We need a floor-standing six-axis robot arm for car-body plants, for spot welding and for moving panels. These plants run their own lines and their own fitters do the repairs, so what wears or breaks has to be easy to get at. Plan on 1,000 arms a year.

It carries 165 kg and reaches 2,633 mm from its vertical turning axis to the wrist centre. Take the tool's centre of gravity as 200 mm ahead of the tool face and 150 mm off its axis. It should return to a point within ±0.3 mm. Stations stand all round it, so it must turn half a circle each way. I want at least 90 degrees/s on the three main axes and 120 on the wrist axes, and the wrist must bend 110 degrees each way. If a drive runs away at full speed and full load, the turning and shoulder axes must stop mechanically, and the fitters must be able to put that right without taking the arm apart.

The tool face is ISO 9409-1-125-6-M10. The arm is held to the floor by M20 anchors, on a footprint of at most 1.1 x 1.2 m, and weighs under 1,800 kg in all. The control cabinet is a separate product with 400 V three-phase drives and 24 V; the arm plugs into it, and must not lose its position when unplugged. The cell also wants a hard-wired signal of which way the arm faces. Tools bring a hose bundle up to 80 mm thick that can pull 200 N on its guides, and they need a few 24 V signals and switched air on the arm. Expect weld spatter and dust, and no grease on the car bodies.

## Design

**What the load asks of each axis**

The tool's centre of gravity lies 228 + 200 = 428 mm ahead of the bend axis and 150 mm to the side, so 454 mm away. The bend and roll axes must hold 165 x 9.81 x 0.4535 = 734 N m, and the twist axis 165 x 9.81 x 0.15 = 243 N m.

With the forearm level, the elbow holds 165 x 9.81 x (1.3 + 0.454) = 2,840 N m of payload. Forearm and wrist add about 1,040 N m, an estimate, which makes 3,880. At the shoulder, about 500 kg hangs from the elbow: 500 x 9.81 x 1.1 x sin 75° = 5,210 N m, plus about 850 for the lower arm.

**Reach, and where the elbow torque goes**

The shoulder stands 270 mm ahead of the turning axis. With an 1,100 mm lower arm leaning 75 degrees forward and a 1,300 mm forearm, the reach is 270 + 1,063 + 1,300 = 2,633 mm.

In a plain serial arm the elbow drive reacts on the lower arm, so the shoulder also carries the elbow's moment: 6,060 + 3,880 = 9,940 N m. A full parallelogram with the elbow motor at the shoulder avoids that, but its link stops the forearm from swinging over backwards. I put motor and reducer at the elbow and let the reducer react on a lever, which a rear link holds at a constant angle. The elbow's moment then goes down the link to the turret, and the forearm keeps its pitch when the shoulder moves.

The price is link force. Lever and stand are 480 mm long, but at 60 degrees of backward lean the link pulls on only 480 x sin 20° = 164 mm. The elbow's peak of 9,900 N m then gives 60 kN. The 52 x 34 shank is set back 23 mm to clear the elbow motor, so it bends too: about 130 MPa in all. Lever and lower arm are of GJS-600 for these peaks.

**Taking weight off the shoulder**

6,060 N m is too much for a drive rated at 4,200. Two nested springs in a can inside the lower arm pull on a pin 80 mm above the shoulder axis. At full forward lean they are 140 mm shorter than free: 140 x 183 N/mm = 25.6 kN, on a 79 mm lever, or 2,020 N m. That leaves 4,040. A gas cylinder would be smaller, but its charge needs checking, and a cylinder behind the arm would be exposed to spatter. The can must be opened in a press. Undone without one, its foot flies off, so the tie rods must grow by about 60 mm, until their nuts can let the springs right out. One of them would then cover a screw of the hub, so the room beside the anchor pin has to be worked out.

The lower arm is a cored box 186 mm wide, with side walls of 10 mm that thicken towards the hub. A second bearing, 240 x 300, carries its outer wall on the link stand, so the hub doesn't overhang from the reducer.

**Six drives from two motor sizes**

Axes 1 to 3 use a 4.4 kW motor of 28.4 N m, and the wrist a 1.8 kW motor of 11.5 N m. All have brakes and absolute encoders. Cycloidal reducers bring their own main bearings and output seals.

| Axis | Ratio | Rated N m | Needed to hold | Degrees/s |
|---|---|---|---|---|
| Swing | 178 | 4,100 | 0 | 110 |
| Shoulder | 181 | 4,200 | 4,040 | 110 |
| Elbow | 171 | 3,950 | 3,880 | 115 |
| Roll | 128 | 1,100 | 734 | 140 |
| Bend | 120 | 1,030 | 734 | 155 |
| Twist | 75 | 640 | 243 | 260 |

Rated torque is motor torque x ratio x an efficiency of 0.82, or 0.75 in the wrist, rounded down. The wrist figures leave out the hand's own weight. The fastest motor turns at about 3,320 rpm and may do 4,000.

The swing motor stands beside its axis and drives a hollow reducer through spur gears, which leaves a 90 mm bore for the cables. A motor on the axis would force them round the outside.

**Wrist motors behind the elbow**

Each wrist motor weighs 10.3 kg. Three at the wrist would add 31 x 9.81 x 1.3 = 395 N m to an elbow with 70 to spare. They sit behind the elbow and drive three nested shafts of 50, 35 and 20 mm. Mitre gears turn the inner two drives into the wrist. The forearm is a cast A356-T6 tube, 158 mm outside with a 9 mm wall; the elbow's peak torque gives 9.9 kN m / 148,500 mm³ = 67 MPa in the plain tube.

**Backlash at full reach**

Each spur mesh has 0.04 module of backlash. In the swing mesh that is 0.16 mm on a 196 mm radius; through 36.3:1 and out to 2,633 mm it becomes 0.06 mm. This needs flanks ground after hardening, on 16MnCr5 for the smaller gears and 42CrMo4 for the centre gear.

**Stopping a runaway**

A fixed post in the base would cost the circle at least the striker's width, about 16 degrees. So the striker pushes a loose dog along a curved rail, and the dog meets a cast abutment 2 degrees past the half turn. Stretched out, the arm has an inertia of about 2,750 kg m², so 0.5 x 2,750 x 1.92² = 5.1 kJ. The dog is a 44.5 x 3.2 steel tube that should fold at about 125 kN. The drive's peak pushes with 10,300 / 0.261 = 39 kN, so it can't crush the tube by itself. The cabinet must cut the drive at once, but a runaway may not wait for that. If the drive keeps pushing through the crash, the tube folds by 5,100 / (125 - 39) = 59 mm of its 120. With a wall of 2.5 mm it would fold at about 85 kN, and so by 5,100 / (85 - 39) = 111 mm, which it can't give.

At 125 kN the root of the striker's leg bears about 300 MPa, so the striker is of GJS-600, which yields at 370. The abutments bear about 70 MPa, and each floor anchor 125 x 0.261 / (8 x 0.6) = 7 kN. The striker's four M16 screws hold only 4 x 130 x 0.15 = 78 kN by friction, so a steel bush round each of them carries the push into the swing reducer's rim. What the reducers' main bearings bear in such a crash, their maker has to confirm. The dog comes out through a covered window in the drum.

At the shoulder, two slugs of soft aluminium, 32 mm across, yield from 804 mm² x 105 MPa = 84 kN. Peak torque plus weight gives 58 kN at the smaller radius of 250 mm. A runaway's 2 kJ upsets a slug by 17 mm, at up to 145 kN, which the shoulder's reducer and outer bearing must also be confirmed for. The parallelogram stays free for 23 mm of upset; whether that is enough if the drive keeps pushing has to be worked out. If not, the slugs must be thicker, which raises the force. A used slug unscrews from its stud.

**Castings, plate and turned parts**

At 1,000 a year, patterns pay for themselves, and sand casting gives the cored boxes and coves that a weldment would need many seams for. Apart from the forearm, the large links are ductile iron, with draft, machining stock on the seats and holes for clamping to the machine table. Sheet parts are laser cut and bent, or rolled; pins, sleeves and cartridges are turned. The three long shafts are sawn from hardened, ground stock, so they need little more than keyseats, grooves and end bores. Motors, reducers, bearings, mitre gears, seals and connectors are bought. The swing, shoulder and elbow reducers are made to order, so plants should hold spares.

**Cables, hoses and tool services**

Two sockets behind the base take the cabinet's plugs. The main harness rises through the swing axis and passes the shoulder and the lower arm's head in two free loops. The wrist harness lies in three loose turns round a guard tube in the elbow lever and leaves through the reducer. Changing it means taking off the elbow motor and its plate. A fused cell behind a hatch keeps the encoder counts. Two roller switches under a 200 degree cam report which way the arm faces.

Hinged rings of 96 mm bore guide the hoses. A shelf at the elbow carries the tool's junction box and three valves, which get their air from the tool's hose bundle.

**Order of assembly**

The turret, swing reducer and base are bolted together and set on trestles, followed by the swing and shoulder drives. The lower arm arrives with its balancer and elbow lever fitted; stand and link follow, then the elbow reducer with its housing. Forearm and wrist are built on the bench and bolted on as one. The elbow and wrist motors, guides and harnesses come next, and the floor plate last.

**What a runaway or a fitter could still set loose**

The model below still has the short tie rods, the bearings aren't yet confirmed for the swing stop's 125 kN and the shoulder stop's 145, and the shoulder slug's upset isn't worked out with the drive still pushing. All three hold up its release.

**Check against the brief**

- Payload and tool offset: holding is met, steady lifting isn't shown. Rated torque leaves 2% to spare at the elbow and 4% at the shoulder, on estimated weights. A steady 200 N downward pull of the hoses would add about 150 and 210 N m and put both 1 to 2% over. That counts gear losses, which load a motor only on the move. To hold still, the motors need 4,030 / 171 = 23.6 and 4,250 / 181 = 23.5 N m of their 28.4. Before release, take the links' weights from the model and work out each motor's root-mean-square torque over the plant's cycle; above its rating, the axis needs a higher ratio or a larger motor. Weigh the first arm.
- Reach: met, 2,633 mm.
- Return within ±0.3 mm: to be tested.
- Half a circle each way: met, ±180 degrees.
- Speeds: met, 110 and 140 degrees/s at the slowest main and wrist axis, for 90 and 120 asked. Motor heating in the plant's cycle is to be tested.
- Wrist bend of ±110 degrees: met, ±130, or ±123 with the 272 mm tool disc, whose rim would meet the roll drum at 125.
- Tool face: met, six M10 on a 125 mm circle, under the removable disc.
- Mass under 1,800 kg: met, 1,615 kg.
- Floor plate within 1.1 x 1.2 m: met, 990 x 1,060 mm, with eight anchor holes of 22 mm.
- Runaway stops: missed on both axes until their bearings are confirmed for crashes at 125 and 145 kN, and the shoulder slug's upset is worked out with the drive still pushing; otherwise to be tested. Both crush forces want a drop test.
- Cabinet connection and facing signal: met, by two sockets for 400 V and 24 V, and two hard-wired switches.
- Position memory: the cell feeds all six encoders when unplugged, but for how long isn't shown; work it out from their standby current.
- Hose bundle: 80 mm fits the rings; the 200 N pull on rings and posts is to be tested.
- Tool signals and air: met, two 24 V signal lines at the junction box, one at the turret's socket, and three valves.
- Spatter, dust and grease: seals and closed sheaths are in place; to be tested.
- Access for repairs: partly met. The six motors, the stops' yielding pieces and the battery come off from outside, but the wrist harness needs the elbow motor off, the balancer's springs need a press, and a main-axis reducer comes out only with the arm beyond it taken off. A motor takes its brake with it, so the tool must come off first, the hand hang down and the arm be slung from a crane; the warning plate on the lower arm is etched with these steps, and with the order to open the balancer only in a press. Question to the buyer: are the wrist harness and the reducers easy enough to reach this way?

Other weak spots: forearm, wrist body and fork may hold small casting voids, so the first ones should be sectioned. The shoulder's cable loop bends on about 40 mm at full backward lean, 8 times the thickness of its encoder cables; the cable's maker must approve that for constant flexing, or the loop must grow. The springs should last about 2 million full strokes, an estimate. The controller must limit shoulder and elbow together, or the forearm can fold onto the lower arm.

design.py (build123d, millimetres) builds the pieces and their assembly, and ends with product, the parts list, where each made piece names the folder of its shop programs. Its other words: bodies: what moves as one, the first standing still; joins: how the copies of a body hold; joints: a tree, each at 0 in the pose drawn; stops: copies that meet at the end of a range; loops: pins that close a linkage; couples: gears, screws, belts and cables; followers: pushed along until they touch; springs: their two ends; order: each copy with the way it comes from, and how far; show: about six seconds of the product at work; stands: false if it is held, hung or bolted down; mounted: what a wall, door or bench holds; pushed: stays until it is moved on; yearly: how many are made in a year; spec: the ratings, loads, sizes and flows of such a product; drives: what moves each axis; tools: tool points with their payload; harnesses: wires and cables with their ends, holds and runs, cut to length; tolerances: datums, sizes and fits that matter, by piece. Part 1 of 6:

FILE: design.py
"""Six-axis industrial robot arm: 165 kg payload, 2,633 mm reach to the wrist centre, hybrid rear link, spring balancer inside the lower arm."""

import math
from collections import defaultdict, namedtuple

from build123d import *


# ---------------------------------------------------------------- axes and pose
PLATE_T = 30
SHOULDER_AHEAD, SHOULDER_UP = 270, 670
ARM_LENGTH, FOREARM_LENGTH, FLANGE_AHEAD = 1100, 1300, 228
SWING, LEAN, DIP, BEND = -2.7, 26.5, 46, 58
LEVER_LENGTH, LEVER_RISE = 480, 10  # short sides of the parallelogram

ACROSS = Plane(origin=(0, 0, 0), x_dir=(0, 0, 1), z_dir=(1, 0, 0)).location  # swaps x and z
FLIP = Rot(180, 0, 0)
HERE = Location()
BASE = Pos(0, 0, PLATE_T)
TURRET = BASE * Rot(0, 0, SWING)
CHEEK = Pos(0, -SHOULDER_AHEAD, SHOULDER_UP) * Plane.YZ.location  # x back, y up, z along the shoulder axis
SHOULDER = TURRET * CHEEK
ARM = SHOULDER * Rot(0, 0, -LEAN)
HEAD = Pos(0, ARM_LENGTH)
ELBOW = ARM * HEAD * Rot(0, 0, LEAN)
UPPER = ELBOW * Rot(0, 0, 180 + DIP)  # x along the forearm, z along the elbow axis
FORE = UPPER * ACROSS  # x right, y up, z along the forearm
WRIST = FORE * Pos(0, 0, FOREARM_LENGTH)
CROSS = WRIST * ACROSS
HAND = CROSS * Rot(0, 0, BEND)  # x toward the tool, z along the bend axis
TOOL = HAND * ACROSS

# ---------------------------------------------------------------- features
Round = namedtuple("Round", "outside inside", defaults=[()])  # rows (d, z0, z1), or (d0, d1, z0, z1) for a cone
Bore = namedtuple("Bore", "at d depth kind", defaults=["drill"])  # sinks along -z of at: drill, tap, ream, sink, recess (it ends in the drill's point) or flat (milled)
Seat = namedtuple("Seat", "at d height island fit", defaults=[0, False])  # a milled round face or bore: all above the floor at is cut away
Key = namedtuple("Key", "width height length sunk")
Bracket = namedtuple("Bracket", "t outline span height windows", defaults=[()])  # a sheet in XY with one flange at x = 0, bent up at a radius of 1.5 t
LEAD_IN, SEAT_LEAD = 0.5, 0.7  # chamfers: 45 degrees on turned edges, 30 degrees at the mouths of bored seats
SQUEEZED = 0.8  # a gasket's fitted over its free thickness
PITCH = {3: 0.5, 4: 0.7, 5: 0.8, 6: 1, 8: 1.25, 10: 1.5, 12: 1.75, 16: 2, 20: 2.5, 25: 1.5, 32: 1.5}
CLEARANCE = {3: 3.4, 4: 4.5, 5: 5.5, 6: 6.6, 8: 9, 10: 11, 12: 13.5, 16: 17.5, 20: 22}
CAP_HEAD = {3: (5.5, 2.5), 4: (7, 3), 5: (8.5, 4), 6: (10, 5), 8: (13, 6), 10: (16, 8), 12: (18, 10), 16: (24, 14), 20: (30, 17)}  # head, key
FIXTURE_HOLE = 8.5  # castings are screwed to the machine's table through these


def up(z):
    return Pos(0, 0, z)


def down(z):
    return Pos(0, 0, z) * FLIP


def spin(angle):
    return Rot(0, 0, angle)


def polar(r, angle):
    return r * math.cos(math.radians(angle)), r * math.sin(math.radians(angle))


def circle_of(d, count, first=0):
    return [polar(d / 2, first + 360 * k / count) for k in range(count)]


def corners(x, y):
    return [(x, y), (-x, y), (-x, -y), (x, -y)]


def barrel(d, z0, z1, at=HERE, mode=Mode.ADD):
    with Locations(at * up((z0 + z1) / 2)):
        Cylinder(d / 2, z1 - z0, mode=mode)


def block(x0, x1, y0, y1, z0, z1, at=HERE, mode=Mode.ADD):
    with Locations(at * Pos((x0 + x1) / 2, (y0 + y1) / 2, (z0 + z1) / 2)):
        Box(x1 - x0, y1 - y0, z1 - z0, mode=mode)


def slab(sketch, z0, z1, at=HERE, mode=Mode.ADD):
    extrude(at * up(z0) * sketch, z1 - z0, dir=at.z_axis.direction, mode=mode)


def drafted(sketch, z0, parting, z1, draft=1.5):
    """A cast plate that tapers both ways from its parting."""
    extrude(up(parting) * sketch, z1 - parting, taper=draft)
    extrude(mirror(up(parting) * sketch, Plane.XY.offset(parting), mode=Mode.PRIVATE), parting - z0, dir=(0, 0, -1), taper=draft)


def belt(wheels, inset=0):
    """The outline of a belt round circles (x, y, r), counter-clockwise; a negative r is a hollow."""
    wheels = [(Vector(x, y), r - inset) for x, y, r in wheels]
    normals = []
    for (a, ra), (b, rb) in zip(wheels, wheels[1:] + wheels[:1]):
        normals.append(math.degrees(math.atan2((b - a).Y, (b - a).X) - math.acos((ra - rb) / (b - a).length)))
    with BuildSketch() as outline:
        with BuildLine():
            for k, (centre, r) in enumerate(wheels):
                start, end = normals[k - 1], normals[k]
                sweep = (end - start) % 360 - 360 * (r < 0)
                following, r_next = wheels[(k + 1) % len(wheels)]
                ThreePointArc(*[centre + Vector(polar(r, start + sweep * f)) for f in (0, 0.5, 1)])
                Line(centre + Vector(polar(r, end)), following + Vector(polar(r_next, end)))
        make_face()
    return outline.sketch


def pad(x0, x1, y0, y1, r):
    return belt([(x1 - r, y1 - r, r), (x0 + r, y1 - r, r), (x0 + r, y0 + r, r), (x1 - r, y0 + r, r)])


def figure(points):
    """A polygon; a third number rounds that corner."""
    with BuildSketch() as outline:
        with BuildLine():
            Polyline(*[p[:2] for p in points], close=True)
        make_face()
        for x, y, r in [p for p in points if len(p) == 3]:
            fillet(outline.vertices().sort_by_distance((x, y, 0))[0], r)
    return outline.sketch


def rib(points, t, at, edge=6):
    """A cast wall about the plane of at. It stands on its first and last sides; the edges of the others are rounded."""
    with BuildPart() as piece:
        slab(figure(points), -t / 2, t / 2)
        fillet([line for line in piece.faces().filter_by(Plane.XY).edges() if line.distance_to(Vector(points[0])) > t], edge)
    return at * piece.part


def spun(points, at=HERE, mode=Mode.ADD):
    """Revolves a half section (r, z)."""
    revolve(at * Plane.XZ.location * figure(points), at.z_axis, mode=mode)


def sector(points, start, end, at=HERE, mode=Mode.ADD):
    """Revolves a half section (r, z) between two angles."""
    revolve(at * spin(start) * Plane.XZ.location * figure(points), at.z_axis, end - start, mode=mode)


def contour(rows, side):
    """Points (d, z) along turned steps, outside (1) or inside (-1), with a lead-in at each proud edge."""
    rows = [row if len(row) == 4 else (row[0], *row) for row in rows]
    points = []
    for k, (d0, d1, z0, z1) in enumerate(rows):
        plain = d0 == d1 > 0 and z1 - z0 > 2 * LEAD_IN
        first = plain and (k == 0 or side * (d0 - rows[k - 1][1]) > 3.5)
        last = plain and (k == len(rows) - 1 or side * (d1 - rows[k + 1][0]) > 3.5)
        points += [(d0 - side * 2 * LEAD_IN, z0), (d0, z0 + LEAD_IN)] if first else [(d0, z0)]
        points += [(d1, z1 - LEAD_IN), (d1 - side * 2 * LEAD_IN, z1)] if last else [(d1, z1)]
    return list(dict.fromkeys(points))


def turned(shape, at=HERE):
    outside = contour(shape.outside, 1)
    inside = contour(shape.inside, -1) or [(0, outside[0][1]), (0, outside[-1][1])]
    spun([(d / 2, z) for d, z in outside + inside[::-1]], at)


def drill(bores):
    tools = [Solid.make_cone(0, b.d / 2, b.d / 2).moved(b.at * up(-b.d / 2)) if b.kind == "sink" else Solid.make_cylinder(b.d / 2, b.depth).moved(b.at * up(-b.depth)) for b in bores]
    tools += [Solid.make_cone(0, b.d / 2, 0.3 * b.d).moved(b.at * up(-b.depth - 0.3 * b.d)) for b in bores if b.kind == "recess"]
    if tools:
        add(tools, mode=Mode.SUBTRACT)


def bored(at, d, height, island=0):
    """A seat or spigot that fits: finished to size, with a lead-in at its mouth."""
    return Seat(at, d, height, island, True)


def mill(seats):
    for at, d, height, island, fits in seats:
        wall, start = [(d / 2, height), (island / 2, height)], height - SEAT_LEAD / math.tan(math.radians(30))
        if fits:
            wall = [wall[0], (island / 2 - SEAT_LEAD, height), (island / 2, start)] if island else [(d / 2, start), (d / 2 + SEAT_LEAD, height), wall[1]]
        spun([(island / 2, 0), (d / 2, 0), *wall], at, Mode.SUBTRACT)


def fixture_holes(at, points, depth, recesses=(0, 0), d=14):
    holes = [Bore(at * Pos(*p), FIXTURE_HOLE, depth) for p in points]
    return holes + [Bore(at * Pos(*p) * end, d, recess, "recess") for p in points for end, recess in zip((HERE, down(-depth)), recesses) if recess]


def machined(casting, seats, holes):
    with BuildPart() as piece:
        add(casting)
        mill(seats)
        drill(holes)
    return piece.part


def key_shape(key, d, z, mode=Mode.SUBTRACT):
    """A round-ended key, or its seat, on the +x side of a shaft."""
    with BuildSketch() as outline:
        SlotOverall(key.length, key.width)
    slab(outline.sketch, d / 2 - key.sunk, d / 2 - key.sunk + key.height, up(z) * ACROSS, mode)


def keyway_reach(key, d):
    return d / 2 + key.height - key.sunk + 0.3


def keyway(key, d, z0, z1):
    block(0, keyway_reach(key, d), -key.width / 2, key.width / 2, z0, z1, mode=Mode.SUBTRACT)


def round_piece(shape, holes=(), keyseats=()):
    with BuildPart() as piece:
        turned(shape)
        drill(holes)
        for seat in keyseats:
            key_shape(*seat)
    return piece.part


def flat_piece(outline, t, holes=()):
    with BuildPart() as piece:
        slab(outline, 0, t)
        drill(holes)
    return piece.part


def tube_piece(d, bore, z0, z1, holes=(), keyseats=()):
    with BuildPart() as piece:
        barrel(d, z0, z1)
        if bore:
            barrel(bore, z0, z1, mode=Mode.SUBTRACT)
        drill(holes)
        for seat in keyseats:
            key_shape(*seat)
    return piece.part


def bent_piece(bracket, holes):
    t, (y0, y1) = bracket.t, bracket.span
    with BuildPart() as piece:
        slab(figure([(2.5 * t, y0), *bracket.outline, (2.5 * t, y1)]), 0, t)
        slab(figure([(0, 0, 2.5 * t), (3 * t, 0), (3 * t, t), (t, t, 1.5 * t), (t, bracket.height), (0, bracket.height)]), -y1, -y0, Plane.XZ.location)
        for x, w, h in bracket.windows:
            slab(pad(x - w / 2, x + w / 2, -h / 2, h / 2, 3), 0, t, mode=Mode.SUBTRACT)
        drill(holes)
    return piece.part


# ---------------------------------------------------------------- copies and bolted joints
PLACES, BODIES, JOINS = defaultdict(list), defaultdict(list, base=[]), []


def fit(piece, body, *places):
    """Places copies of a piece on a body and gives their names."""
    names = [f"{piece}-{len(PLACES[piece]) + k + 1}" for k in range(len(places))]
    PLACES[piece] += places
    BODIES[body] += names
    return names


def join(first, second, how="press"):
    JOINS.append([first[0], second[0], how])


class Bolts:
    """Screws at points of a joint face whose z points toward their heads; grip lies under the heads, which sink into counterbores.
    All are class 10.9 or 12.9 and set in thread-locker, which also seals the holes that reach a grease room."""

    def __init__(self, body, face, points, d, length, grip, sink=0, kind="Cap screw"):
        self.spots, self.d, self.grip, self.sink = [face * Pos(*p) for p in points], d, grip, sink
        self.depth, self.length, self.face = math.ceil(length - grip + 3 * PITCH[d]), length, face
        self.names = fit(f"{kind} M{d}x{length}", body, *[spot * up(grip) for spot in self.spots])

    def clear(self, frame, recess=None):
        spots = [frame.inverse() * spot * up(self.grip + self.sink) for spot in self.spots]
        recesses = [Bore(spot, recess or CAP_HEAD[self.d][0] + 2, self.sink, "flat") for spot in spots if self.sink]
        return recesses + [Bore(spot, CLEARANCE[self.d], self.grip + self.sink) for spot in spots]

    def from_face(self, frame, depth):
        return [Bore(frame.inverse() * spot * FLIP, CLEARANCE[self.d], depth) for spot in self.spots]

    def tapped(self, frame, depth=None):
        return [Bore(frame.inverse() * spot, self.d, depth or self.depth, "tap") for spot in self.spots]


def bearing(size, at, housing, housing_body, shaft, shaft_body):
    """Without a housing to be pressed into, the outer ring slides in its bore; without a shaft, the inner ring on its journal."""
    outer, inner = fit(f"Bearing {size} outer", housing_body, at), fit(f"Bearing {size} inner", shaft_body, at)
    if housing:
        join(outer, housing)
    if shaft:
        join(inner, shaft)
    return outer + inner


def needles(size, at, housing, body):
    """A drawn cup whose needles run straight on a hardened shaft."""
    cup = fit(f"Needle bearing {size}", body, at)
    join(cup, housing)
    return cup


BEARINGS = {"6004": (20, 42, 12), "6010": (50, 80, 16), "6307": (35, 80, 21), "6812": (60, 78, 10), "6848": (240, 300, 28), "BS2-2208": (40, 80, 28), "RB25025": (250, 310, 25)}
NEEDLES = {"HK2012": (20, 26, 12), "HK2016": (20, 26, 16), "HK3520": (35, 42, 20)}
KEY_4, KEY_6, KEY_8, KEY_10 = Key(4, 4, 12, 2.5), Key(6, 6, 14, 3.5), Key(8, 7, 40, 4), Key(10, 8, 22, 5)  # DIN 6885 A
LOW_KEY = Key(8, 5, 32, 3)  # DIN 6885-3, for a tube
MAIN_SQUARE, MAIN_PILOT, MAIN_BOLTS, MAIN_SHAFT, MAIN_LENGTH = 176, 114.3, circle_of(200, 4, 45), 35, 196
SMALL_SQUARE, SMALL_PILOT, SMALL_BOLTS, SMALL_SHAFT, SMALL_LENGTH = 130, 110, circle_of(145, 4, 45), 24, 140
PLUG_DEPTH, FACE_GROOVE = 10, 1.6  # M12 grease plugs; the recess for an O-ring of 2 mm cord between two faces


def plug_hole(at, depth):
    return Bore(at, 12, depth, "tap")


def face_groove(face, bore, width=2):
    """The ring lies against the recess's rim; round a spigot the recess is wider, so that the ring has room to spread."""
    return Seat(face * up(-FACE_GROOVE), bore + 2 * width, FACE_GROOVE)


def witness(at):
    """A drilled dot, which meets its fellow on the next link when the axis stands at zero."""
    return Bore(at * up(0.5), 3, 1.5, "recess")


# ---------------------------------------------------------------- gears
Gear = namedtuple("Gear", "module teeth z0 z1 blank key", defaults=[None])
BACKLASH = 0.02  # of the module, off each gear's teeth: the flanks are ground after hardening, to ISO 1328 grade 5
SHIM = 0.5  # behind each mitre gear, picked to set its mesh, and behind the elbow bearing


def meshed(angle, teeth, other_teeth, direction):
    """The turn of a gear that meshes, in that direction, with one turned by angle."""
    return direction + 180 + 180 / other_teeth - (angle - direction) * teeth / other_teeth


def tooth_ring(module, teeth):
    """What the hob takes from a blank: all that lies outside 20 degree involute teeth."""
    pitch = module * teeth / 2
    base, root, tip = pitch * math.cos(math.radians(20)), pitch - 1.25 * module, pitch + 1.1 * module

    def involute(r):
        angle = math.acos(min(base / r, 1))
        return math.tan(angle) - angle

    def flank(r, k, side):
        half = (math.pi / 2 - BACKLASH) / teeth + involute(pitch) - involute(r) + 0.12 * max(base - r, 0) / r
        return polar(r, 360 * k / teeth + side * math.degrees(half))

    start = max(base, root)
    with BuildSketch() as ring:
        Circle(tip + module)
        with BuildLine():
            for k in range(teeth):
                for side in (-1, 1):
                    ThreePointArc(*[flank(r, k, side) for r in (start, (start + tip) / 2, tip)])
                    if root < start:
                        Line(flank(root, k, side), flank(start, k, side))
                Line(flank(tip, k, -1), flank(tip, k, 1))
                Line(flank(root, k, 1), flank(root, k + 1, -1))
        make_face(mode=Mode.SUBTRACT)
    return ring.sketch


def gear_piece(gear, holes=(), keyseats=()):
    with BuildPart() as piece:
        turned(gear.blank)
        if gear.key:
            keyway(gear.key, min(row[0] for row in gear.blank.inside), gear.blank.outside[0][1], gear.blank.outside[-1][2])
        for seat in keyseats:
            key_shape(*seat)
        drill(holes)
        slab(tooth_ring(gear.module, gear.teeth), gear.z0, gear.z1, mode=Mode.SUBTRACT)
    return piece.part


def mitre_gear(teeth, width, hub, bore, key, module=3):
    """A bought straight mitre gear with its apex at the origin and its hub toward +z."""
    r, lean = module * teeth / 2, math.sqrt(0.5)
    toe = 1 - width * lean / r
    flanks = [(-1.5, 0.85), (-0.6, 0.85), (0, 0.7), (0.9, 0.3)]  # height over the pitch cone and half thickness, in modules
    heel = [(r + h * module * lean, side * w * module, r - h * module * lean) for side in (1, -1) for h, w in flanks[::side]]
    tooth = Solid.make_loft([Wire.make_polygon([Vector(p) * f for p in heel]) for f in (toe + 0.01, 0.99)], ruled=True)
    root_r, root_z = r - 1.3 * module * lean, r + 1.3 * module * lean
    with BuildPart() as piece:
        spun([(0, root_z * toe), (root_r * toe, root_z * toe), (root_r, root_z), *hub, (0, hub[-1][1])])
        with PolarLocations(0, teeth):
            add(tooth)
        for d, z0, z1 in bore:
            barrel(d, z0, z1, mode=Mode.SUBTRACT)
        keyway(key, *bore[-1])
    return piece.part


def make_large_mitre_gear():
    return mitre_gear(24, 10, [(28, 44), (28, 60 - SHIM)], [(44, 0, 42), (34.94, 42, 60)], KEY_4)


def make_small_mitre_gear():
    return mitre_gear(18, 11, [(18, 33), (18, 38), (13, 38), (13, 40 - SHIM)], [(19.96, 0, 40)], KEY_6)


# ================================================================ layout: base and swing axis (z from the foot)
PLATE_W, PLATE_L, PLATE_CORNER, ANCHORS = 990, 1060, 5, corners(380, 482) + corners(462, 376)
FOOT, FOOT_FLAT, FOOT_T, PAD_T = 400, 288, 18, 28
FOOT_POINTS, LOCATING_POINTS = corners(260, 360) + corners(360, 260), corners(310, 310)
RING_TOP, DRUM_TOP, DECK_UNDER, DECK_TOP, BOX_REAR = 80, 262, 124, 150, 450
CASE_SEAT, SKIRT_R, SKIRT_LOW, TABLE = 325, 398, 268, 390
SWING_CASE = Round([(460, 160, 285), (570, 285, CASE_SEAT), (459.9, CASE_SEAT, 331), (455.2, 331, 335), (459.9, 335, 340)], [(391, 160, 234.95), (420.2, 234.95, 265.05), (391, 265.05, 340)])
SWING_CARRIER = Round([(389.9, DECK_TOP, 235), (420, 235, 265), (390, 265, 333)], [(104, DECK_TOP, 199), (130.2, 199, 209.95), (150.2, 209.95, 230.05), (130.2, 230.05, 333)])
SWING_INPUT = Round([(130, 200, 210), (150, 210, 230), (130, 230, 334), (180, 334, 345), (129.88, 345, 355)], [(108, 200, 355)])
SLEEVE = Round([(108, 128, 134), (100.09, 134, 148), (100, 148, 395)], [(90, 128, 395)])
CENTRE_GEAR = Gear(4, 98, 345, 370, Round([(400, 345, 370)], [(130, 345, 370)]))
SWING_PINION = Gear(4, 20, 343, 373, Round([(88, 343, 373), (57, 373, 382), (50, 382, 399), (49, 399, 499), (50, 499, 516), (47, 516, 518.15), (50, 518.15, 550), (35, 550, 578)]))
TOWER = Pos(*polar(CENTRE_GEAR.module * (CENTRE_GEAR.teeth + SWING_PINION.teeth) / 2, 38))
TOWER_TOP, CARTRIDGE_COLLAR, CARTRIDGE_SEAT = 616, 604, 520
PINION_CARTRIDGE = Round([(99, 382, CARTRIDGE_SEAT), (100.05, CARTRIDGE_SEAT, CARTRIDGE_COLLAR), (114, CARTRIDGE_COLLAR, 612)], [(80, 382, 398), (73, 398, 500), (80, 500, 612)])
COUPLING = Round([(56, 550, 610)], [(35.02, 550, 610)])
SWING_PLUGS = [Pos(*polar(180, angle), TABLE) for angle in (100, 170)]  # fill and vent
DRAIN_WAY, DRAIN_R, DRAIN_Z, DRAIN_MOUTH = spin(194), 165, 134, 327  # from the foot of the swing reducer, through the deck, to a plug on the left
DRAIN_PORT, DRAIN_AT = DRAIN_WAY * Pos(DRAIN_R, 0, DECK_TOP), DRAIN_WAY * Pos(DRAIN_MOUTH, 0, DRAIN_Z) * ACROSS
CAM_R, CAM_T, CAM_LOW, CAM_TOP, CAM_FROM, CAM_SWEEP = 338, 3, 201, 266, -170, 200
CAM_WINDOWS, CAM_SCREWS = [8 + 10.2 * k for k in range(19)], [10, 55, 100, 145, 190]  # degrees from the cam's start
CAM_WINDOW, CAM_WINDOW_Z, CAM_SCREW_Z, CAM_RAMP = (44, 21), 222, 258, (16, 8)

floor_plate, base, turret = fit("Floor plate", "base", HERE), fit("Base", "base", BASE), fit("Turret", "turret", TURRET)
foot_washers = fit("Washer M20", "base", *[BASE * Pos(x, y, PAD_T) for x, y in FOOT_POINTS])
FOOT_BOLTS = Bolts("base", BASE, FOOT_POINTS, 20, 55, PAD_T + 3, kind="Hex bolt")
sleeve, sleeve_seal = fit("Cable sleeve", "base", BASE), fit("Seal 100x120x12", "turret", TURRET * down(388))
swing_reducer = fit("Swing reducer case", "turret", TURRET) + fit("Swing reducer carrier", "base", BASE) + fit("Swing reducer input", "swing input", TURRET)
swing_o_ring, centre_gear = fit("O-ring 455x3", "turret", TURRET * up(333)), fit("Centre gear", "swing input", TURRET)
DECK_BOLTS = Bolts("base", BASE * down(DECK_TOP), [polar(165, 90 + 120 * post + 16 * k) for post in range(3) for k in range(-2, 3)], 16, 50, 24, 2)
SWING_POINTS = circle_of(520, 16, -38)
SWING_BOLTS = Bolts("turret", TURRET * down(CASE_SEAT), SWING_POINTS[1:4] + SWING_POINTS[8:], 16, 65, 40)
deck_o_rings = fit("O-ring 122x2", "base", BASE * up(DECK_TOP - FACE_GROOVE / 2)) + fit("O-ring 20x2", "base", BASE * DRAIN_PORT * up(-FACE_GROOVE / 2))
drain_plug = fit("Drain plug", "base", BASE * DRAIN_AT)
CENTRE_BOLTS = Bolts("swing input", TURRET * up(345), circle_of(158, 8), 8, 25, 16, 9)
PINION_AT = TURRET * TOWER * spin(meshed(0, CENTRE_GEAR.teeth, SWING_PINION.teeth, 38))
pinion_cartridge, swing_pinion = fit("Pinion cartridge", "turret", TURRET * TOWER), fit("Swing pinion", "swing rotor", PINION_AT)
pinion_bearings = [bearing("6010", PINION_AT * up(z), pinion_cartridge, "turret", swing_pinion, "swing rotor") for z in (382, 500)]
pinion_circlip, pinion_seal = fit("Circlip 50", "swing rotor", PINION_AT * up(516)), fit("Seal 50x80x8", "turret", PINION_AT * down(536))
pinion_key, coupling = fit("Key 10x8x22", "swing rotor", PINION_AT * Pos(MAIN_SHAFT / 2, 0, 564)), fit("Motor coupling", "swing rotor", PINION_AT)
zone_cam, swing_plugs = fit("Zone cam", "turret", TURRET * spin(CAM_FROM)), fit("Grease plug", "turret", *[TURRET * at for at in SWING_PLUGS])
CAM_BOLTS = [Bolts("turret", TURRET * spin(CAM_FROM + a) * Pos(CAM_R, 0, CAM_SCREW_Z) * ACROSS, [(0, 0)], 5, 12, CAM_T) for a in CAM_SCREWS]
for pair in [(sleeve, base), (sleeve_seal, turret), (pinion_cartridge, turret), (pinion_seal, pinion_cartridge)]:
    join(*pair)

# Swing stop inside the drum: a striker under the turret pushes a dog along a curved rail, which ends at a cast abutment 2 degrees past each half turn.
# The dog is a crush tube: an overrun at full speed (5 kJ), with the drive still pushing, folds it by 59 of its 120 mm, at about 125 kN. It is then changed through a window in the drum
OVERRUN = 2
DOG_AT, DOG_R, DOG_TRAVEL, TRACK_FLOOR, TRACK_WALL = spin(94.25), 261, 28, 144, 303.5
DOG_RAIL_R, DOG_RAIL_W, DOG_RAIL_T, NOSE_NOTCH = 270.5, 20, 8, 26.7  # a notch in each nose straddles the rail with 0.25 of play a side
DOG_D, DOG_BORE, DOG_FREE, DOG_RISE = 44.5, 38.1, 120, 51
NOSE_W, NOSE_H, NOSE_T, NOSE_SOCKET, STOP_PAD_T = 56, 80, 20, 8, 4
DOG_END, DOG_HALF = DOG_FREE / 2 + NOSE_SOCKET, DOG_FREE / 2 + NOSE_T + STOP_PAD_T
ABUTMENT_END, ABUTMENT_GAP, ABUTMENT_STEP = 64, (255, 293), 174  # the striker's leg passes through each abutment
STRIKER_SEAT, STRIKER_BAR, STRIKER_GRIP, STRIKER_PLAY, STRIKER_POINTS = 285, 45, 25, 3.5, SWING_POINTS[4:8]
WINDOW_W, WINDOW_LOW, WINDOW_TOP = 178, 156, 242
WINDOW_R, WINDOW_COVER_T, WINDOW_SWEEP, WINDOW_LAP = 324, 2, 42, 3
WINDOW_SCREWS = [(angle, z) for angle in (2.5, WINDOW_SWEEP - 2.5) for z in (166, 232)]  # degrees from the cover's edge, height
DOG = BASE * DOG_AT * Pos(DOG_R, 0, TRACK_FLOOR + DOG_RISE) * Plane.XZ.location  # y up, z along the tube
DOG_ENDS = [DOG * Rot(0, angle, 0) * up(DOG_FREE / 2) for angle in (0, 180)]
WINDOW_AT = BASE * DOG_AT * spin(-WINDOW_SWEEP / 2)
STRIKER_AT = TURRET * DOG_AT * spin(180)
striker = fit("Swing striker", "turret", STRIKER_AT)
STRIKER_BOLTS = Bolts("turret", TURRET * down(CASE_SEAT), STRIKER_POINTS, 16, 90, CASE_SEAT - STRIKER_SEAT + STRIKER_GRIP, STRIKER_BAR - STRIKER_GRIP)
STRIKER_BUSHES_AT = [spot * up(CASE_SEAT - STRIKER_SEAT) for spot in STRIKER_BOLTS.spots]  # half in the striker, half in the reducer's rim: friction alone would let the striker slip
striker_bushes = fit("Shear bush", "turret", *STRIKER_BUSHES_AT)
dog, dog_noses = fit("Stop dog", "stop dog", DOG), fit("Stop nose", "stop dog", *DOG_ENDS)
DOG_RAIL_AT = BASE * DOG_AT * up(TRACK_FLOOR)
dog_rail, DOG_RAIL_BOLTS = fit("Stop rail", "base", DOG_RAIL_AT), Bolts("base", DOG_RAIL_AT, [polar(DOG_RAIL_R, angle) for angle in (-39, -13, 13, 39)], 6, 20, DOG_RAIL_T, kind="Countersunk screw")
dog_pads, window_cover = fit("Stop pad", "stop dog", *[at * up(NOSE_T) for at in DOG_ENDS]), fit("Stop cover", "base", WINDOW_AT)
WINDOW_BOLTS = [Bolts("base", WINDOW_AT * spin(angle) * Pos(WINDOW_R, 0, z) * ACROSS, [(0, 0)], 5, 12, WINDOW_COVER_T, kind="Button screw") for angle, z in WINDOW_SCREWS]
for nose, nose_pad in zip(dog_noses, dog_pads):
    join([nose], dog, "braze")
    join([nose_pad], [nose], "glue")  # hard rubber quiets the tap when the striker picks up the dog

# A hood closes the top of the swing axis. The loose wires twist inside it, and its gland grips the end of their sheath
HOOD_SEAT, HOOD_R, HOOD_FLANGE, HOOD_HEIGHT, HOOD_GASKET_T = 400, 80, 8, 194, 3
HOOD_RAW = HOOD_FLANGE + 2  # the flange is spot-faced under its screws
HOOD_AT, HOOD_POINTS = TURRET * up(HOOD_SEAT + SQUEEZED * HOOD_GASKET_T), [polar(70, angle) for angle in (90, 195, 345)]
hood, hood_gasket = fit("Cable hood", "turret", HOOD_AT), fit("Hood gasket", "turret", TURRET * up(HOOD_SEAT))
HOOD_BOLTS = Bolts("turret", TURRET * up(HOOD_SEAT), HOOD_POINTS, 6, 20, SQUEEZED * HOOD_GASKET_T + HOOD_FLANGE)


def motor(size, body, rotor_body, at, rotor_at):
    """A servo motor whose flange lies on at, with its shaft along z: its parts, its O-ring and its bolts."""
    parts = fit(f"{size} motor stator", body, at) + fit(f"{size} motor rotor", rotor_body, rotor_at) + fit(f"{size} motor brake", body, at) + fit(f"{size} motor encoder", body, at)
    if size == "Main":
        return parts, fit("O-ring 112x1.5", body, at * up(2)), Bolts(body, at * FLIP, MAIN_BOLTS, 12, 35, 18)
    return parts, fit("O-ring 107x2", body, at * up(3)), Bolts(body, at * FLIP, SMALL_BOLTS, 8, 25, 12)


MOTOR_AT = {1: TURRET * TOWER * spin(180) * down(TOWER_TOP)}
MOTORS = {1: motor("Main", "turret", "swing rotor", MOTOR_AT[1], PINION_AT * down(TOWER_TOP))}

# ================================================================ layout: shoulder, balancer and rear link (z to the right of the forearm's plane)
# Shoulder and elbow reducers are of one size; their z runs from the input side to the output face.
DRUM_D = 366
MAIN_CASE = Round([(299.9, 0, 8), (295.2, 8, 12), (299.9, 12, 20), (DRUM_D, 20, 80)], [(271, 0, 72), (296, 72, 80)])
MAIN_SEAL = Round([(296, 72, 80), (310, 80, 84)], [(269.84, 72, 84)])  # its flange ends inside the counterbores of the case's screws
MAIN_CARRIER = Round([(269.9, 0, 90)], [(41, 0, 90)])
CASE_CIRCLE, RIM_PORT = 334, Pos(DRUM_D / 2, 0, 60) * ACROSS
POST_PATTERN = [(61, 0), (88, -19), (88, 0), (88, 19), (112, -7.3), (112, 7.3)]  # six M16 in each of the carrier's three posts hold 25 kN m by friction
POST_POINTS = [polar(r, 180 + 120 * post + angle) for post in range(3) for r, angle in POST_PATTERN]
CARRIER_DOWEL = spin(156) * Pos(112, 0)
CHEEK_LEFT, CHEEK_RIGHT, COVER_T, COVER_D, COVER_FLAT = -18, 36, 20, 360, 125
ARM_LEFT, ARM_RIGHT, ARM_FACE, ARM_WALL, HUB_WALL = -278, -92, -88, 10, 22
OUTBOARD_LEFT, OUTBOARD_RIGHT = -294, -266  # a second bearing carries the arm's left wall on the link stand
SHOULDER_INPUT = Round([(40, -80, 6), (MAIN_SHAFT, 6, 33), (20, 33, 48)])
SHOULDER_WHEEL = Gear(3, 36, 6, 32, Round([(114, 6, 32)], [(34.97, 6, 32)]), KEY_10)
SHOULDER_PINION = Gear(3, 28, 6, 34, Round([(90, 6, 34), (60, 34, 50)], [(46, 6, 19.5), (MAIN_SHAFT, 19.5, 50)]), KEY_10)
PINION_RISE = 65
MOTOR_SPOT = Pos(*polar(SHOULDER_WHEEL.module * (SHOULDER_WHEEL.teeth + SHOULDER_PINION.teeth) / 2, PINION_RISE))
COVER_POINTS, DOWEL_POINTS = [polar(166, 270 + 50 * (k - 2.5)) for k in range(6)] + [(-45, 108), (45, 108)], [polar(166, 10), polar(166, 170)]
GEAR_ROOM, GASKET_WIDTH, COVER_GASKET_T = [(0, 0, 61), (MOTOR_SPOT.position.X, MOTOR_SPOT.position.Y, 58)], 9, 1
GASKET_LAND = CHEEK_RIGHT - SQUEEZED * COVER_GASKET_T  # the cover seats on metal
# Grease goes in at the cover, passes the spur gears and the reducer, and leaves at the output end, by a drain under the case's rim or a vent on top
COVER_PLUG = MOTOR_SPOT.inverse() * Pos(0, -52, COVER_T)
SHOULDER_PLUGS = [spin(angle) * RIM_PORT for angle in (90, -90)]
REDUCER_2, COVER_AT = SHOULDER * down(2), SHOULDER * MOTOR_SPOT * up(CHEEK_RIGHT)
CARRIER_2 = SHOULDER * spin(90) * down(2)
ROTOR_2 = SHOULDER * MOTOR_SPOT * spin(meshed(0, SHOULDER_WHEEL.teeth, SHOULDER_PINION.teeth, PINION_RISE))
WASHER_D, WASHER_T = 44, 4

lower_arm, gear_cover = fit("Lower arm", "lower arm", ARM), fit("Shoulder cover", "turret", COVER_AT)
shoulder_reducer = fit("Shoulder reducer case", "turret", REDUCER_2) + fit("Shoulder reducer carrier", "lower arm", CARRIER_2)
shoulder_reducer += fit("Shoulder reducer input", "shoulder input", SHOULDER) + fit("Shoulder reducer seal", "turret", REDUCER_2)
shoulder_o_ring = fit("O-ring 295x3", "turret", REDUCER_2 * up(10))
SHOULDER_BOLTS = Bolts("turret", REDUCER_2 * up(20), circle_of(CASE_CIRCLE, 24, 7.5), 12, 70, 47, 13)
HUB_BOLTS = Bolts("lower arm", CARRIER_2 * up(90), POST_POINTS, 16, 50, 24, 2)
HUB_DOWEL = CARRIER_2 * CARRIER_DOWEL * up(90)
hub_dowel, hub_o_ring = fit("Diamond pin", "lower arm", HUB_DOWEL * up(-10)), fit("O-ring 80x2", "lower arm", ARM * up(ARM_FACE - FACE_GROOVE / 2))
COVER_BOLTS = Bolts("turret", COVER_AT, COVER_POINTS, 8, 25, 11, 9)
cover_gasket, cover_plug = fit("Shoulder gasket", "turret", SHOULDER * up(GASKET_LAND)), fit("Grease plug", "turret", COVER_AT * COVER_PLUG)
shoulder_plugs = fit("Grease plug", "turret", *[REDUCER_2 * at for at in SHOULDER_PLUGS])
cover_dowels = fit("Dowel 10x20", "turret", *[COVER_AT * Pos(x, y, -10) for x, y in DOWEL_POINTS])
shoulder_wheel, shoulder_key = fit("Shoulder wheel", "shoulder input", SHOULDER), fit("Key 10x8x22", "shoulder input", SHOULDER * Pos(MAIN_SHAFT / 2, 0, 19))
cover_bearing = bearing("6004", SHOULDER * up(CHEEK_RIGHT), None, "turret", shoulder_reducer[2:], "shoulder input")
shoulder_pinion, shoulder_washer = fit("Shoulder pinion", "shoulder rotor", ROTOR_2), fit("End washer", "shoulder rotor", ROTOR_2 * down(19.5))
SHOULDER_END_BOLT = Bolts("shoulder rotor", ROTOR_2 * down(20), [(0, 0)], 8, 20, 4.5)
MOTOR_AT[2] = COVER_AT * spin(180) * down(COVER_T)
MOTORS[2] = motor("Main", "turret", "shoulder rotor", MOTOR_AT[2], ROTOR_2 * down(CHEEK_RIGHT + COVER_T))

STAND_OUT, STAND_IN, LINK_MID, LINK_T, LEVER_LEFT = -378, -344, -323, 34, -302
LINK_W, LINK_SET = 52, 23  # the link's shank is set back, to clear the elbow motor at full lean
PIVOT, ANCHOR = Pos(*polar(LEVER_LENGTH, LEVER_RISE)), Pos(0, 80)
STAND_POINTS = [(310 + x, -192 + y) for x, y in corners(75, 42)]
EYE_WIDTH, PIN_END, PIN_SEAT, ANCHOR_D, ANCHOR_FLOOR = BEARINGS["BS2-2208"][2], 65.5, 67, 56, -346
PIVOT_PIN = Round([(50, -6, 0), (40, 0, EYE_WIDTH), (39.98, EYE_WIDTH, PIN_END)])
PIVOT_SPACER = Round([(50, EYE_WIDTH, 35)], [(40.2, EYE_WIDTH, 35)])
# An end plate bridges each pin's bore, so that its screw clamps inner ring and spacer to the casting. The head (ISO 10642) is sunk to let the hose rail pass
END_PLATE_LAND, END_PLATE_TOP = PIN_SEAT + 8, PIN_SEAT + 16
PIVOT_END_PLATE = Round([(52, PIN_SEAT, END_PLATE_TOP)], [(17.6, PIN_SEAT, END_PLATE_LAND), (17.6, 33.6, END_PLATE_LAND, END_PLATE_TOP)])
# The balancer's eye slides on over the pin's taper. A screw from outside the stand draws a cap against the eye's inner ring, and so clamps it to the pin's shoulder.
SPRING_PLANE = -190
EYE_LEFT, EYE_RIGHT = SPRING_PLANE - EYE_WIDTH / 2, SPRING_PLANE + EYE_WIDTH / 2
ANCHOR_END, CAP_FLOOR, CAP_END, ANCHOR_SINK = EYE_RIGHT + 10, EYE_RIGHT + 12, EYE_RIGHT + 32, 13
ANCHOR_PIN = Round([(ANCHOR_D + 0.06, ANCHOR_FLOOR + 2, OUTBOARD_RIGHT), (66, OUTBOARD_RIGHT, -258), (ANCHOR_D, -258, EYE_LEFT - 6), (ANCHOR_D, 50, EYE_LEFT - 6, EYE_LEFT),
                    (39.98, EYE_LEFT, EYE_RIGHT + 3), (39.98, 34, EYE_RIGHT + 3, ANCHOR_END)])
ANCHOR_CAP = Round([(50, EYE_RIGHT, CAP_END)], [(40.2, EYE_RIGHT, CAP_FLOOR), (14, CAP_FLOOR, CAP_END)])
SHEAR_D, SHEAR_DEPTH = 30, 10  # bushes round the stand's bolts carry the pull of the balancer and the link
SHEAR_BUSH = Round([(SHEAR_D - 0.03, 0.3 - SHEAR_DEPTH, SHEAR_DEPTH - 0.3)], [(18, 0.3 - SHEAR_DEPTH, SHEAR_DEPTH - 0.3)])
RETAINER_T = 5
LINK = SHOULDER * PIVOT * spin(-LEAN) * up(LINK_MID)
PIN_AT = {"turret": SHOULDER * PIVOT * down(LINK_MID + EYE_WIDTH / 2), "elbow lever": ELBOW * PIVOT * up(LINK_MID - EYE_WIDTH / 2)}

stand, rear_link, anchor_pin = fit("Link stand", "turret", SHOULDER), fit("Rear link", "rear link", LINK), fit("Anchor pin", "turret", SHOULDER * ANCHOR)
ANCHOR_CAP_AT = SHOULDER * ANCHOR * spin(-90 - LEAN)
anchor_cap = fit("Anchor cap", "turret", ANCHOR_CAP_AT)
ANCHOR_BOLT = Bolts("turret", SHOULDER * ANCHOR * down(CAP_FLOOR), [(0, 0)], 16, 220, CAP_FLOOR - STAND_OUT - ANCHOR_SINK, ANCHOR_SINK)
STAND_BOLTS = Bolts("turret", SHOULDER * down(STAND_IN + SHEAR_DEPTH), [(x, -y) for x, y in STAND_POINTS], 16, 65, 32 + SHEAR_DEPTH, 2)
shear_bushes = fit("Shear bush", "turret", *[SHOULDER * Pos(x, y, STAND_IN) for x, y in STAND_POINTS])
outboard_bearing = bearing("6848", SHOULDER * up(OUTBOARD_LEFT), None, "lower arm", stand, "turret")
pivot_pins = {body: fit("Pivot pin", body, at) + fit("Pivot spacer", body, at) + fit("Pivot end plate", body, at) for body, at in PIN_AT.items()}
PIN_BOLTS = {body: Bolts(body, at * up(PIN_END), [(0, 0)], 16, 40, END_PLATE_TOP - PIN_END, kind="Countersunk screw") for body, at in PIN_AT.items()}
link_bearings = [bearing("BS2-2208", at, rear_link, "rear link", pivot_pins[body], body) for body, at in PIN_AT.items()]
RETAINERS_AT = [LINK * eye * up(EYE_WIDTH / 2) for eye in (HERE, HEAD)]
retainers = fit("Link retainer", "rear link", *RETAINERS_AT)
RETAINER_BOLTS = [Bolts("rear link", at, circle_of(95, 4, 45), 6, 20, RETAINER_T, kind="Countersunk screw") for at in RETAINERS_AT]

TRUNNION = Pos(0, 760)  # the balancer
EYE_AT = SHOULDER * ANCHOR * up(SPRING_PLANE)
PULL = EYE_AT.position - (ARM * TRUNNION * up(SPRING_PLANE)).position
CAN = Plane(origin=EYE_AT.position - PULL, x_dir=ARM.z_axis.direction, z_dir=PULL).location
CAN_TILT = round(PULL.get_angle(-ARM.y_axis.direction), 2)
CAN_D, CAN_BORE, CAN_BLOCK, CAN_TOP, CAN_FLOOR, CAN_SPIGOT, CAN_END = 140, 132, 150, 26, 574, 4, 606  # the can is sawn from cylinder tube and greased; ring and spigots allow for its bore's tolerance
TIE_POINTS, TIE_END, TIE_LENGTH = corners(52, 60), 630, 620
# Rod and piston are sized with the arm upright, where they lie deepest in the can; the piston, with its screw sunk in it, then stays the reserve short of the head.
EYE_UPRIGHT, RESERVE = TRUNNION.position.Y - ANCHOR.position.Y, 10
STROKE = round(PULL.length - EYE_UPRIGHT, 2)
ROD_AT, PISTON_TOP = CAN * up(STROKE), CAN_TOP + CAN_SPIGOT + RESERVE
SPRING_SEAT, CUP_FLOOR, ROD_TOP = PISTON_TOP + 16, PISTON_TOP + 20, PISTON_TOP + 36
ROD_D, ROD_END = 35, EYE_UPRIGHT - 60
# Two nested springs, wound to opposite hands, pull 14 kN with the arm upright and 26 kN, or 2,020 N m, at full lean; their corrected shear stress goes from 330 to 600 MPa.
# The can is closed and opened in a press. To fit or free the eye, a split sleeve between foot and eye collar holds the rod out.
Spring = namedtuple("Spring", "d wire coils hand")
OUTER_SPRING, INNER_SPRING, SPRING_FREE = Spring(128, 22, 15.5, "right"), Spring(80, 14, 25.5, "left"), 595
SPRING_FITTED, NEST_D, NEST_STEP = CAN_FLOOR - SPRING_SEAT - STROKE, 82, 4  # a step on the piston centres the outer spring, a recess in the foot the inner
PISTON_D, WEAR_GROOVE = CAN_BORE - 3, (CAN_BORE - 6.4, PISTON_TOP + 3, SPRING_SEAT - 3)
PISTON = Round([(PISTON_D, PISTON_TOP, WEAR_GROOVE[1]), WEAR_GROOVE, (PISTON_D, WEAR_GROOVE[2], SPRING_SEAT), (NEST_D, SPRING_SEAT, SPRING_SEAT + NEST_STEP), (49, SPRING_SEAT + NEST_STEP, ROD_TOP + 6)],
               [(32, PISTON_TOP, CUP_FLOOR), (22, CUP_FLOOR, ROD_TOP), (ROD_D + 0.2, ROD_TOP, ROD_TOP + 6)])
TRUNNION_SEAT, SLEEVE_SEAT, HEAD_PLAY = -286, -96, 0.3  # the head swings between the pin's shoulder and the sleeve, clear of the casting
TRUNNION_PIN = Round([(76, -294, TRUNNION_SEAT), (45, TRUNNION_SEAT, SPRING_PLANE - CAN_D / 2 - HEAD_PLAY), (35, SPRING_PLANE - CAN_D / 2 - HEAD_PLAY, -93)])
TRUNNION_SLEEVE = Round([(45.08, SPRING_PLANE + CAN_D / 2 + HEAD_PLAY, SLEEVE_SEAT), (53, SLEEVE_SEAT, -93)], [(35.08, SPRING_PLANE + CAN_D / 2 + HEAD_PLAY, -93)])

can_head, can_tube, can_foot = [fit(f"Balancer {name}", "balancer can", CAN) for name in ("head", "can", "foot")]
rod, piston = fit("Balancer rod", "balancer rod", ROD_AT), fit("Balancer piston", "balancer rod", ROD_AT)
spring, inner_spring = fit("Balancer spring", "balancer can", ROD_AT * up(SPRING_SEAT)), fit("Balancer inner spring", "balancer can", ROD_AT * up(SPRING_SEAT + NEST_STEP))
rod_bush = fit("Plain bush", "balancer can", CAN * up(CAN_FLOOR + NEST_STEP + 0.5))
rod_eye = fit("Rod end housing", "balancer rod", ROD_AT) + fit("Rod end inner ring", "turret", EYE_AT)
WEAR_HALVES = [ROD_AT * up(WEAR_GROOVE[1] + 0.15) * spin(angle) for angle in (0, 180)]
wear_ring, rod_wiper = fit("Wear ring half", "balancer rod", *WEAR_HALVES), fit("Seal 35x45x7", "balancer can", CAN * up(CAN_END - 7))
tie_rods = fit("Tie rod", "balancer can", *[CAN * Pos(x, y, TIE_END) for x, y in TIE_POINTS])
tie_nuts = fit("Lock nut M12", "balancer can", *[CAN * Pos(x, y, CAN_END) for x, y in TIE_POINTS])
PISTON_BOLT = Bolts("balancer rod", ROD_AT * down(ROD_TOP), [(0, 0)], 20, 50, ROD_TOP - CUP_FLOOR)
trunnion_pin, trunnion_sleeve = fit("Trunnion pin", "lower arm", ARM * TRUNNION), fit("Trunnion sleeve", "lower arm", ARM * TRUNNION)
TRUNNION_BOLTS = Bolts("lower arm", ARM * TRUNNION * down(TRUNNION_SEAT), circle_of(62, 3), 6, 16, 8)
trunnion_bushes = [fit("Plain bush", "balancer can", CAN * ACROSS * up(z)) for z in (-69, 49)]
for pair in [(anchor_pin, stand), (rod_bush, can_foot), *[(bush, can_head) for bush in trunnion_bushes], (rod_wiper, can_foot), (trunnion_sleeve, lower_arm),
             (shoulder_wheel, shoulder_reducer[2:]), (cover_dowels, turret), (cover_dowels[1:], turret), (hub_dowel, lower_arm)]:
    join(*pair)

# Shoulder stops: two lugs on the arm's hub each carry a slug of soft aluminium, which meets an anvil cast on the turret 1 degree past the end of the range.
# It bears the drive's peak torque, and yields from 84 kN. An overrun at full speed (2 kJ with motor and weight) upsets it by 17 mm, at 145 kN at most, and it is changed.
# The parallelogram stays free for 23 mm of upset, which is to 81 degrees ahead and 65.5 back
LEAN_BACK, LEAN_AHEAD, LEAN_OVERRUN = -60, 75, 1
BUFFER_D, BUFFER_H, STOP_LUG_T = 32, 64, 54
FRONT_STOP, REAR_STOP = spin(-58) * Pos(250, 0, -120), spin(-35) * Pos(300, 0, -246) * FLIP  # each slug's middle as it meets its anvil: x outward, y the way it moves

FRONT_LUG, REAR_LUG = spin(-LEAN_AHEAD - LEAN_OVERRUN) * FRONT_STOP, spin(LEAN_OVERRUN - LEAN_BACK) * REAR_STOP
BUFFER_SEATS = [lug * Pos(0, -BUFFER_H / 2) * Rot(-90, 0, 0) for lug in (FRONT_LUG, REAR_LUG)]
stop_buffers = fit("Stop buffer", "lower arm", *[ARM * at for at in BUFFER_SEATS])
buffer_studs = fit("Stud M8x25", "lower arm", *[ARM * at * up(10) for at in BUFFER_SEATS])

# ================================================================ layout: elbow
LEVER_RIGHT, HEAD_LEFT, RING_LEFT, RING_RIGHT, HOUSING_FACE = -254, -252, -192, -154, -84
ROLLER_LEFT, ROLLER_RIGHT, CLAMP_T, NIP = -235, -210, 15, 0.2  # the arm's seat is shorter than the bearing by the nip, so that the clamp ring grips the outer ring
# The elbow ring seats on the lever's journal, metal to metal under its screws. A shim at the journal's shoulder is picked so that the inner ring is nipped by 0.01 to 0.02.
JOURNAL_D, JOURNAL_SHOULDER = 250, ROLLER_LEFT - SHIM
TAIL_RIGHT, PLATE_D, PLATE_FLOOR = -258, 236, -284
# The arm's head is one drum, in which ring and lever turn. Its left end is open at the back, where the lever's tail swings.
HEAD_D, HEAD_BORE, INNER_D, HEAD_OPENING = 374, 362, 356, (-89, 129)
DRUM_LEFT, DRUM_RIGHT = LEVER_LEFT + 2, RING_RIGHT - 2
REDUCER_3 = UPPER * up(-174)
# The elbow reducer is made to order: sealed on both sides, with grease ports in its rim, and with one bolt hole of its rear post opened out as a dry cable way.
ELBOW_CASE = Round(MAIN_CASE.outside, [(286, 0, 7), (271, 7, 72), MAIN_CASE.inside[1]])
ELBOW_CARRIER, ELBOW_BACK_SEAL = Round(MAIN_CARRIER.outside, [(55, 0, 8), (41, 8, 90)]), Round([(286, 0, 7)], [(269.84, 0, 7)])
ELBOW_PLUGS = [spin(angle) * RIM_PORT for angle in (-97, 65)]
RIM_HOLES = [Bore(spin(angle) * Pos(DRUM_D / 2, 0, z) * ACROSS, d, 8, "tap")  # for brackets
             for angle, z, d in [(-82, 62, 8), (-74, 62, 8), (-76, 32, 4), (-47.5, 34, 6), (74, 62, 8), (82, 62, 8), (76, 32, 4)]]
CABLE_WAY, CABLE_HOLE, CABLE_INLET = Pos(*POST_POINTS[0]), 23.5, spin(35) * Pos(DRUM_D / 2, 0, -270) * ACROSS
CABLE_LINER = Round([(CABLE_HOLE + 0.08, 0, 24)], [(22, 19, 0, 4), (19, 4, 24)])
ELBOW_INPUT = Round([(50, -296, -256), (40, -256, -150), (38, -150, -92)], [(MAIN_SHAFT, -296, -263), (9, -263, -250), (15, -250, -92)])
GUARD_TUBE = Round([(60.09, -296, PLATE_FLOOR), (66, PLATE_FLOOR, -176)], [(54, -296, -176)])
MOTOR_PLATE = Round([(PLATE_D - 0.06, LEVER_LEFT, PLATE_FLOOR)], [(MAIN_PILOT, LEVER_LEFT, -297), (60, -297, PLATE_FLOOR)])  # it comes off to open the cable chamber

lever, elbow_ring, housing = fit("Elbow lever", "elbow lever", ELBOW), fit("Elbow ring", "elbow lever", UPPER), fit("Elbow housing", "forearm", FORE)
elbow_bearing = bearing("RB25025", ELBOW * up(ROLLER_LEFT), lower_arm, "lower arm", lever, "elbow lever")
elbow_shim = fit("Elbow shim", "elbow lever", ELBOW * up(JOURNAL_SHOULDER))
CLAMP_AT = ARM * HEAD * up(ROLLER_RIGHT)
clamp_ring, guard_tube = fit("Bearing clamp ring", "lower arm", CLAMP_AT), fit("Guard tube", "elbow lever", ELBOW)
CLAMP_BOLTS = Bolts("lower arm", CLAMP_AT, circle_of(328, 32, 35.6), 8, 20, 6.5, 8.5)
JOURNAL_POINTS, RING_WEB = circle_of(226, 24, 90), 35  # dowels take two of the screws' places; their holes pass through the ring, which is clocked true on the lever and reamed with it
RING_BOLTS = Bolts("elbow lever", UPPER * up(ROLLER_RIGHT), JOURNAL_POINTS[1:12] + JOURNAL_POINTS[13:], 12, 40, 22, RING_WEB - 22)
RING_DOWELS = [UPPER * Pos(x, y, ROLLER_RIGHT) for x, y in JOURNAL_POINTS[::12]]
ring_dowels = fit("Dowel 10x20", "elbow lever", *[at * up(-10) for at in RING_DOWELS])
elbow_reducer = fit("Elbow reducer case", "elbow lever", REDUCER_3) + fit("Elbow reducer carrier", "forearm", REDUCER_3)
elbow_reducer += fit("Elbow reducer seal", "elbow lever", REDUCER_3) + fit("Elbow reducer back seal", "elbow lever", REDUCER_3)
input_seal, elbow_plugs = fit("Seal 40x55x8", "forearm", REDUCER_3), fit("Grease plug", "elbow lever", *[REDUCER_3 * at for at in ELBOW_PLUGS])
liners = fit("Cable liner", "elbow lever", ELBOW * CABLE_INLET * up(-88)) + fit("Cable liner", "forearm", REDUCER_3 * CABLE_WAY * up(-1))
elbow_input, ELBOW_END_BOLT = fit("Elbow reducer input", "elbow rotor", ELBOW), Bolts("elbow rotor", ELBOW * up(-266), [(0, 0)], 8, 30, 16)
elbow_o_ring = fit("O-ring 295x3", "elbow lever", REDUCER_3 * up(10))
ELBOW_BOLTS = Bolts("elbow lever", REDUCER_3 * up(20), [polar(CASE_CIRCLE / 2, side + 9.6 * (k - 4.5)) for side in (0, 180) for k in range(10)], 12, 70, 47, 13)
POST_BOLTS = Bolts("forearm", UPPER * down(HOUSING_FACE), POST_POINTS[1:], 16, 90, 70, 20)
POST_DOWEL = REDUCER_3 * CARRIER_DOWEL * up(90)
post_dowel, post_o_ring = fit("Diamond pin", "forearm", POST_DOWEL * up(-10)), fit("O-ring 80x2", "forearm", UPPER * up(HOUSING_FACE + FACE_GROOVE / 2))
MOTOR_AT[3] = ELBOW * spin(150) * up(LEVER_LEFT)
MOTORS[3] = motor("Main", "elbow lever", "elbow rotor", MOTOR_AT[3], ELBOW * up(LEVER_LEFT))
motor_plate = fit("Motor plate", "elbow lever", ELBOW)
PLATE_BOLTS = Bolts("elbow lever", MOTOR_AT[3] * down(PLATE_FLOOR - LEVER_LEFT), circle_of(216, 4, -12) + circle_of(216, 4, 12), 8, 25, 9, 9)
for pair in [(guard_tube, motor_plate), (ring_dowels, lever), (ring_dowels[1:], lever), (liners, lever), (liners[1:], elbow_reducer[1:]), (input_seal, elbow_reducer[1:]), (post_dowel, housing)]:
    join(*pair)

# ================================================================ layout: wrist drives and forearm (z ahead of the elbow)
MOTOR_FACE, HOUSING_FRONT, TUBE_D, TUBE_END, ROLL_LENGTH = -25, 85, 158, 1022, 78
ROOT_R, ROOT_BACK = 114, 105  # the forearm's flange
ROLL_AT, ROLL_FACE = FORE * up(TUBE_END), TUBE_END + ROLL_LENGTH
MOTOR_ANGLES = {4: 77, 5: 0, 6: -77}
SHAFT_NAMES = {4: "roll", 5: "bend", 6: "twist"}
WHEEL_TEETH, PINION_TEETH = 56, 52
MOTOR_SPOTS = {k: Pos(*polar(WHEEL_TEETH + PINION_TEETH, angle)) for k, angle in MOTOR_ANGLES.items()}
ROLL_WHEEL = Gear(2, WHEEL_TEETH, 32, 46, Round([(116, 32, 46), (68, 46, 60), (58, 60, 79)], [(49.94, 32, 54), (50.3, 54, 79)]), KEY_4)
BEND_WHEEL = Gear(2, WHEEL_TEETH, 14, 28, Round([(116, 14, 28)], [(34.94, 14, 28)]), KEY_4)
TWIST_WHEEL = Gear(2, WHEEL_TEETH, -4, 10, Round([(116, -4, 10)], [(19.96, -4, 10)]), KEY_6)
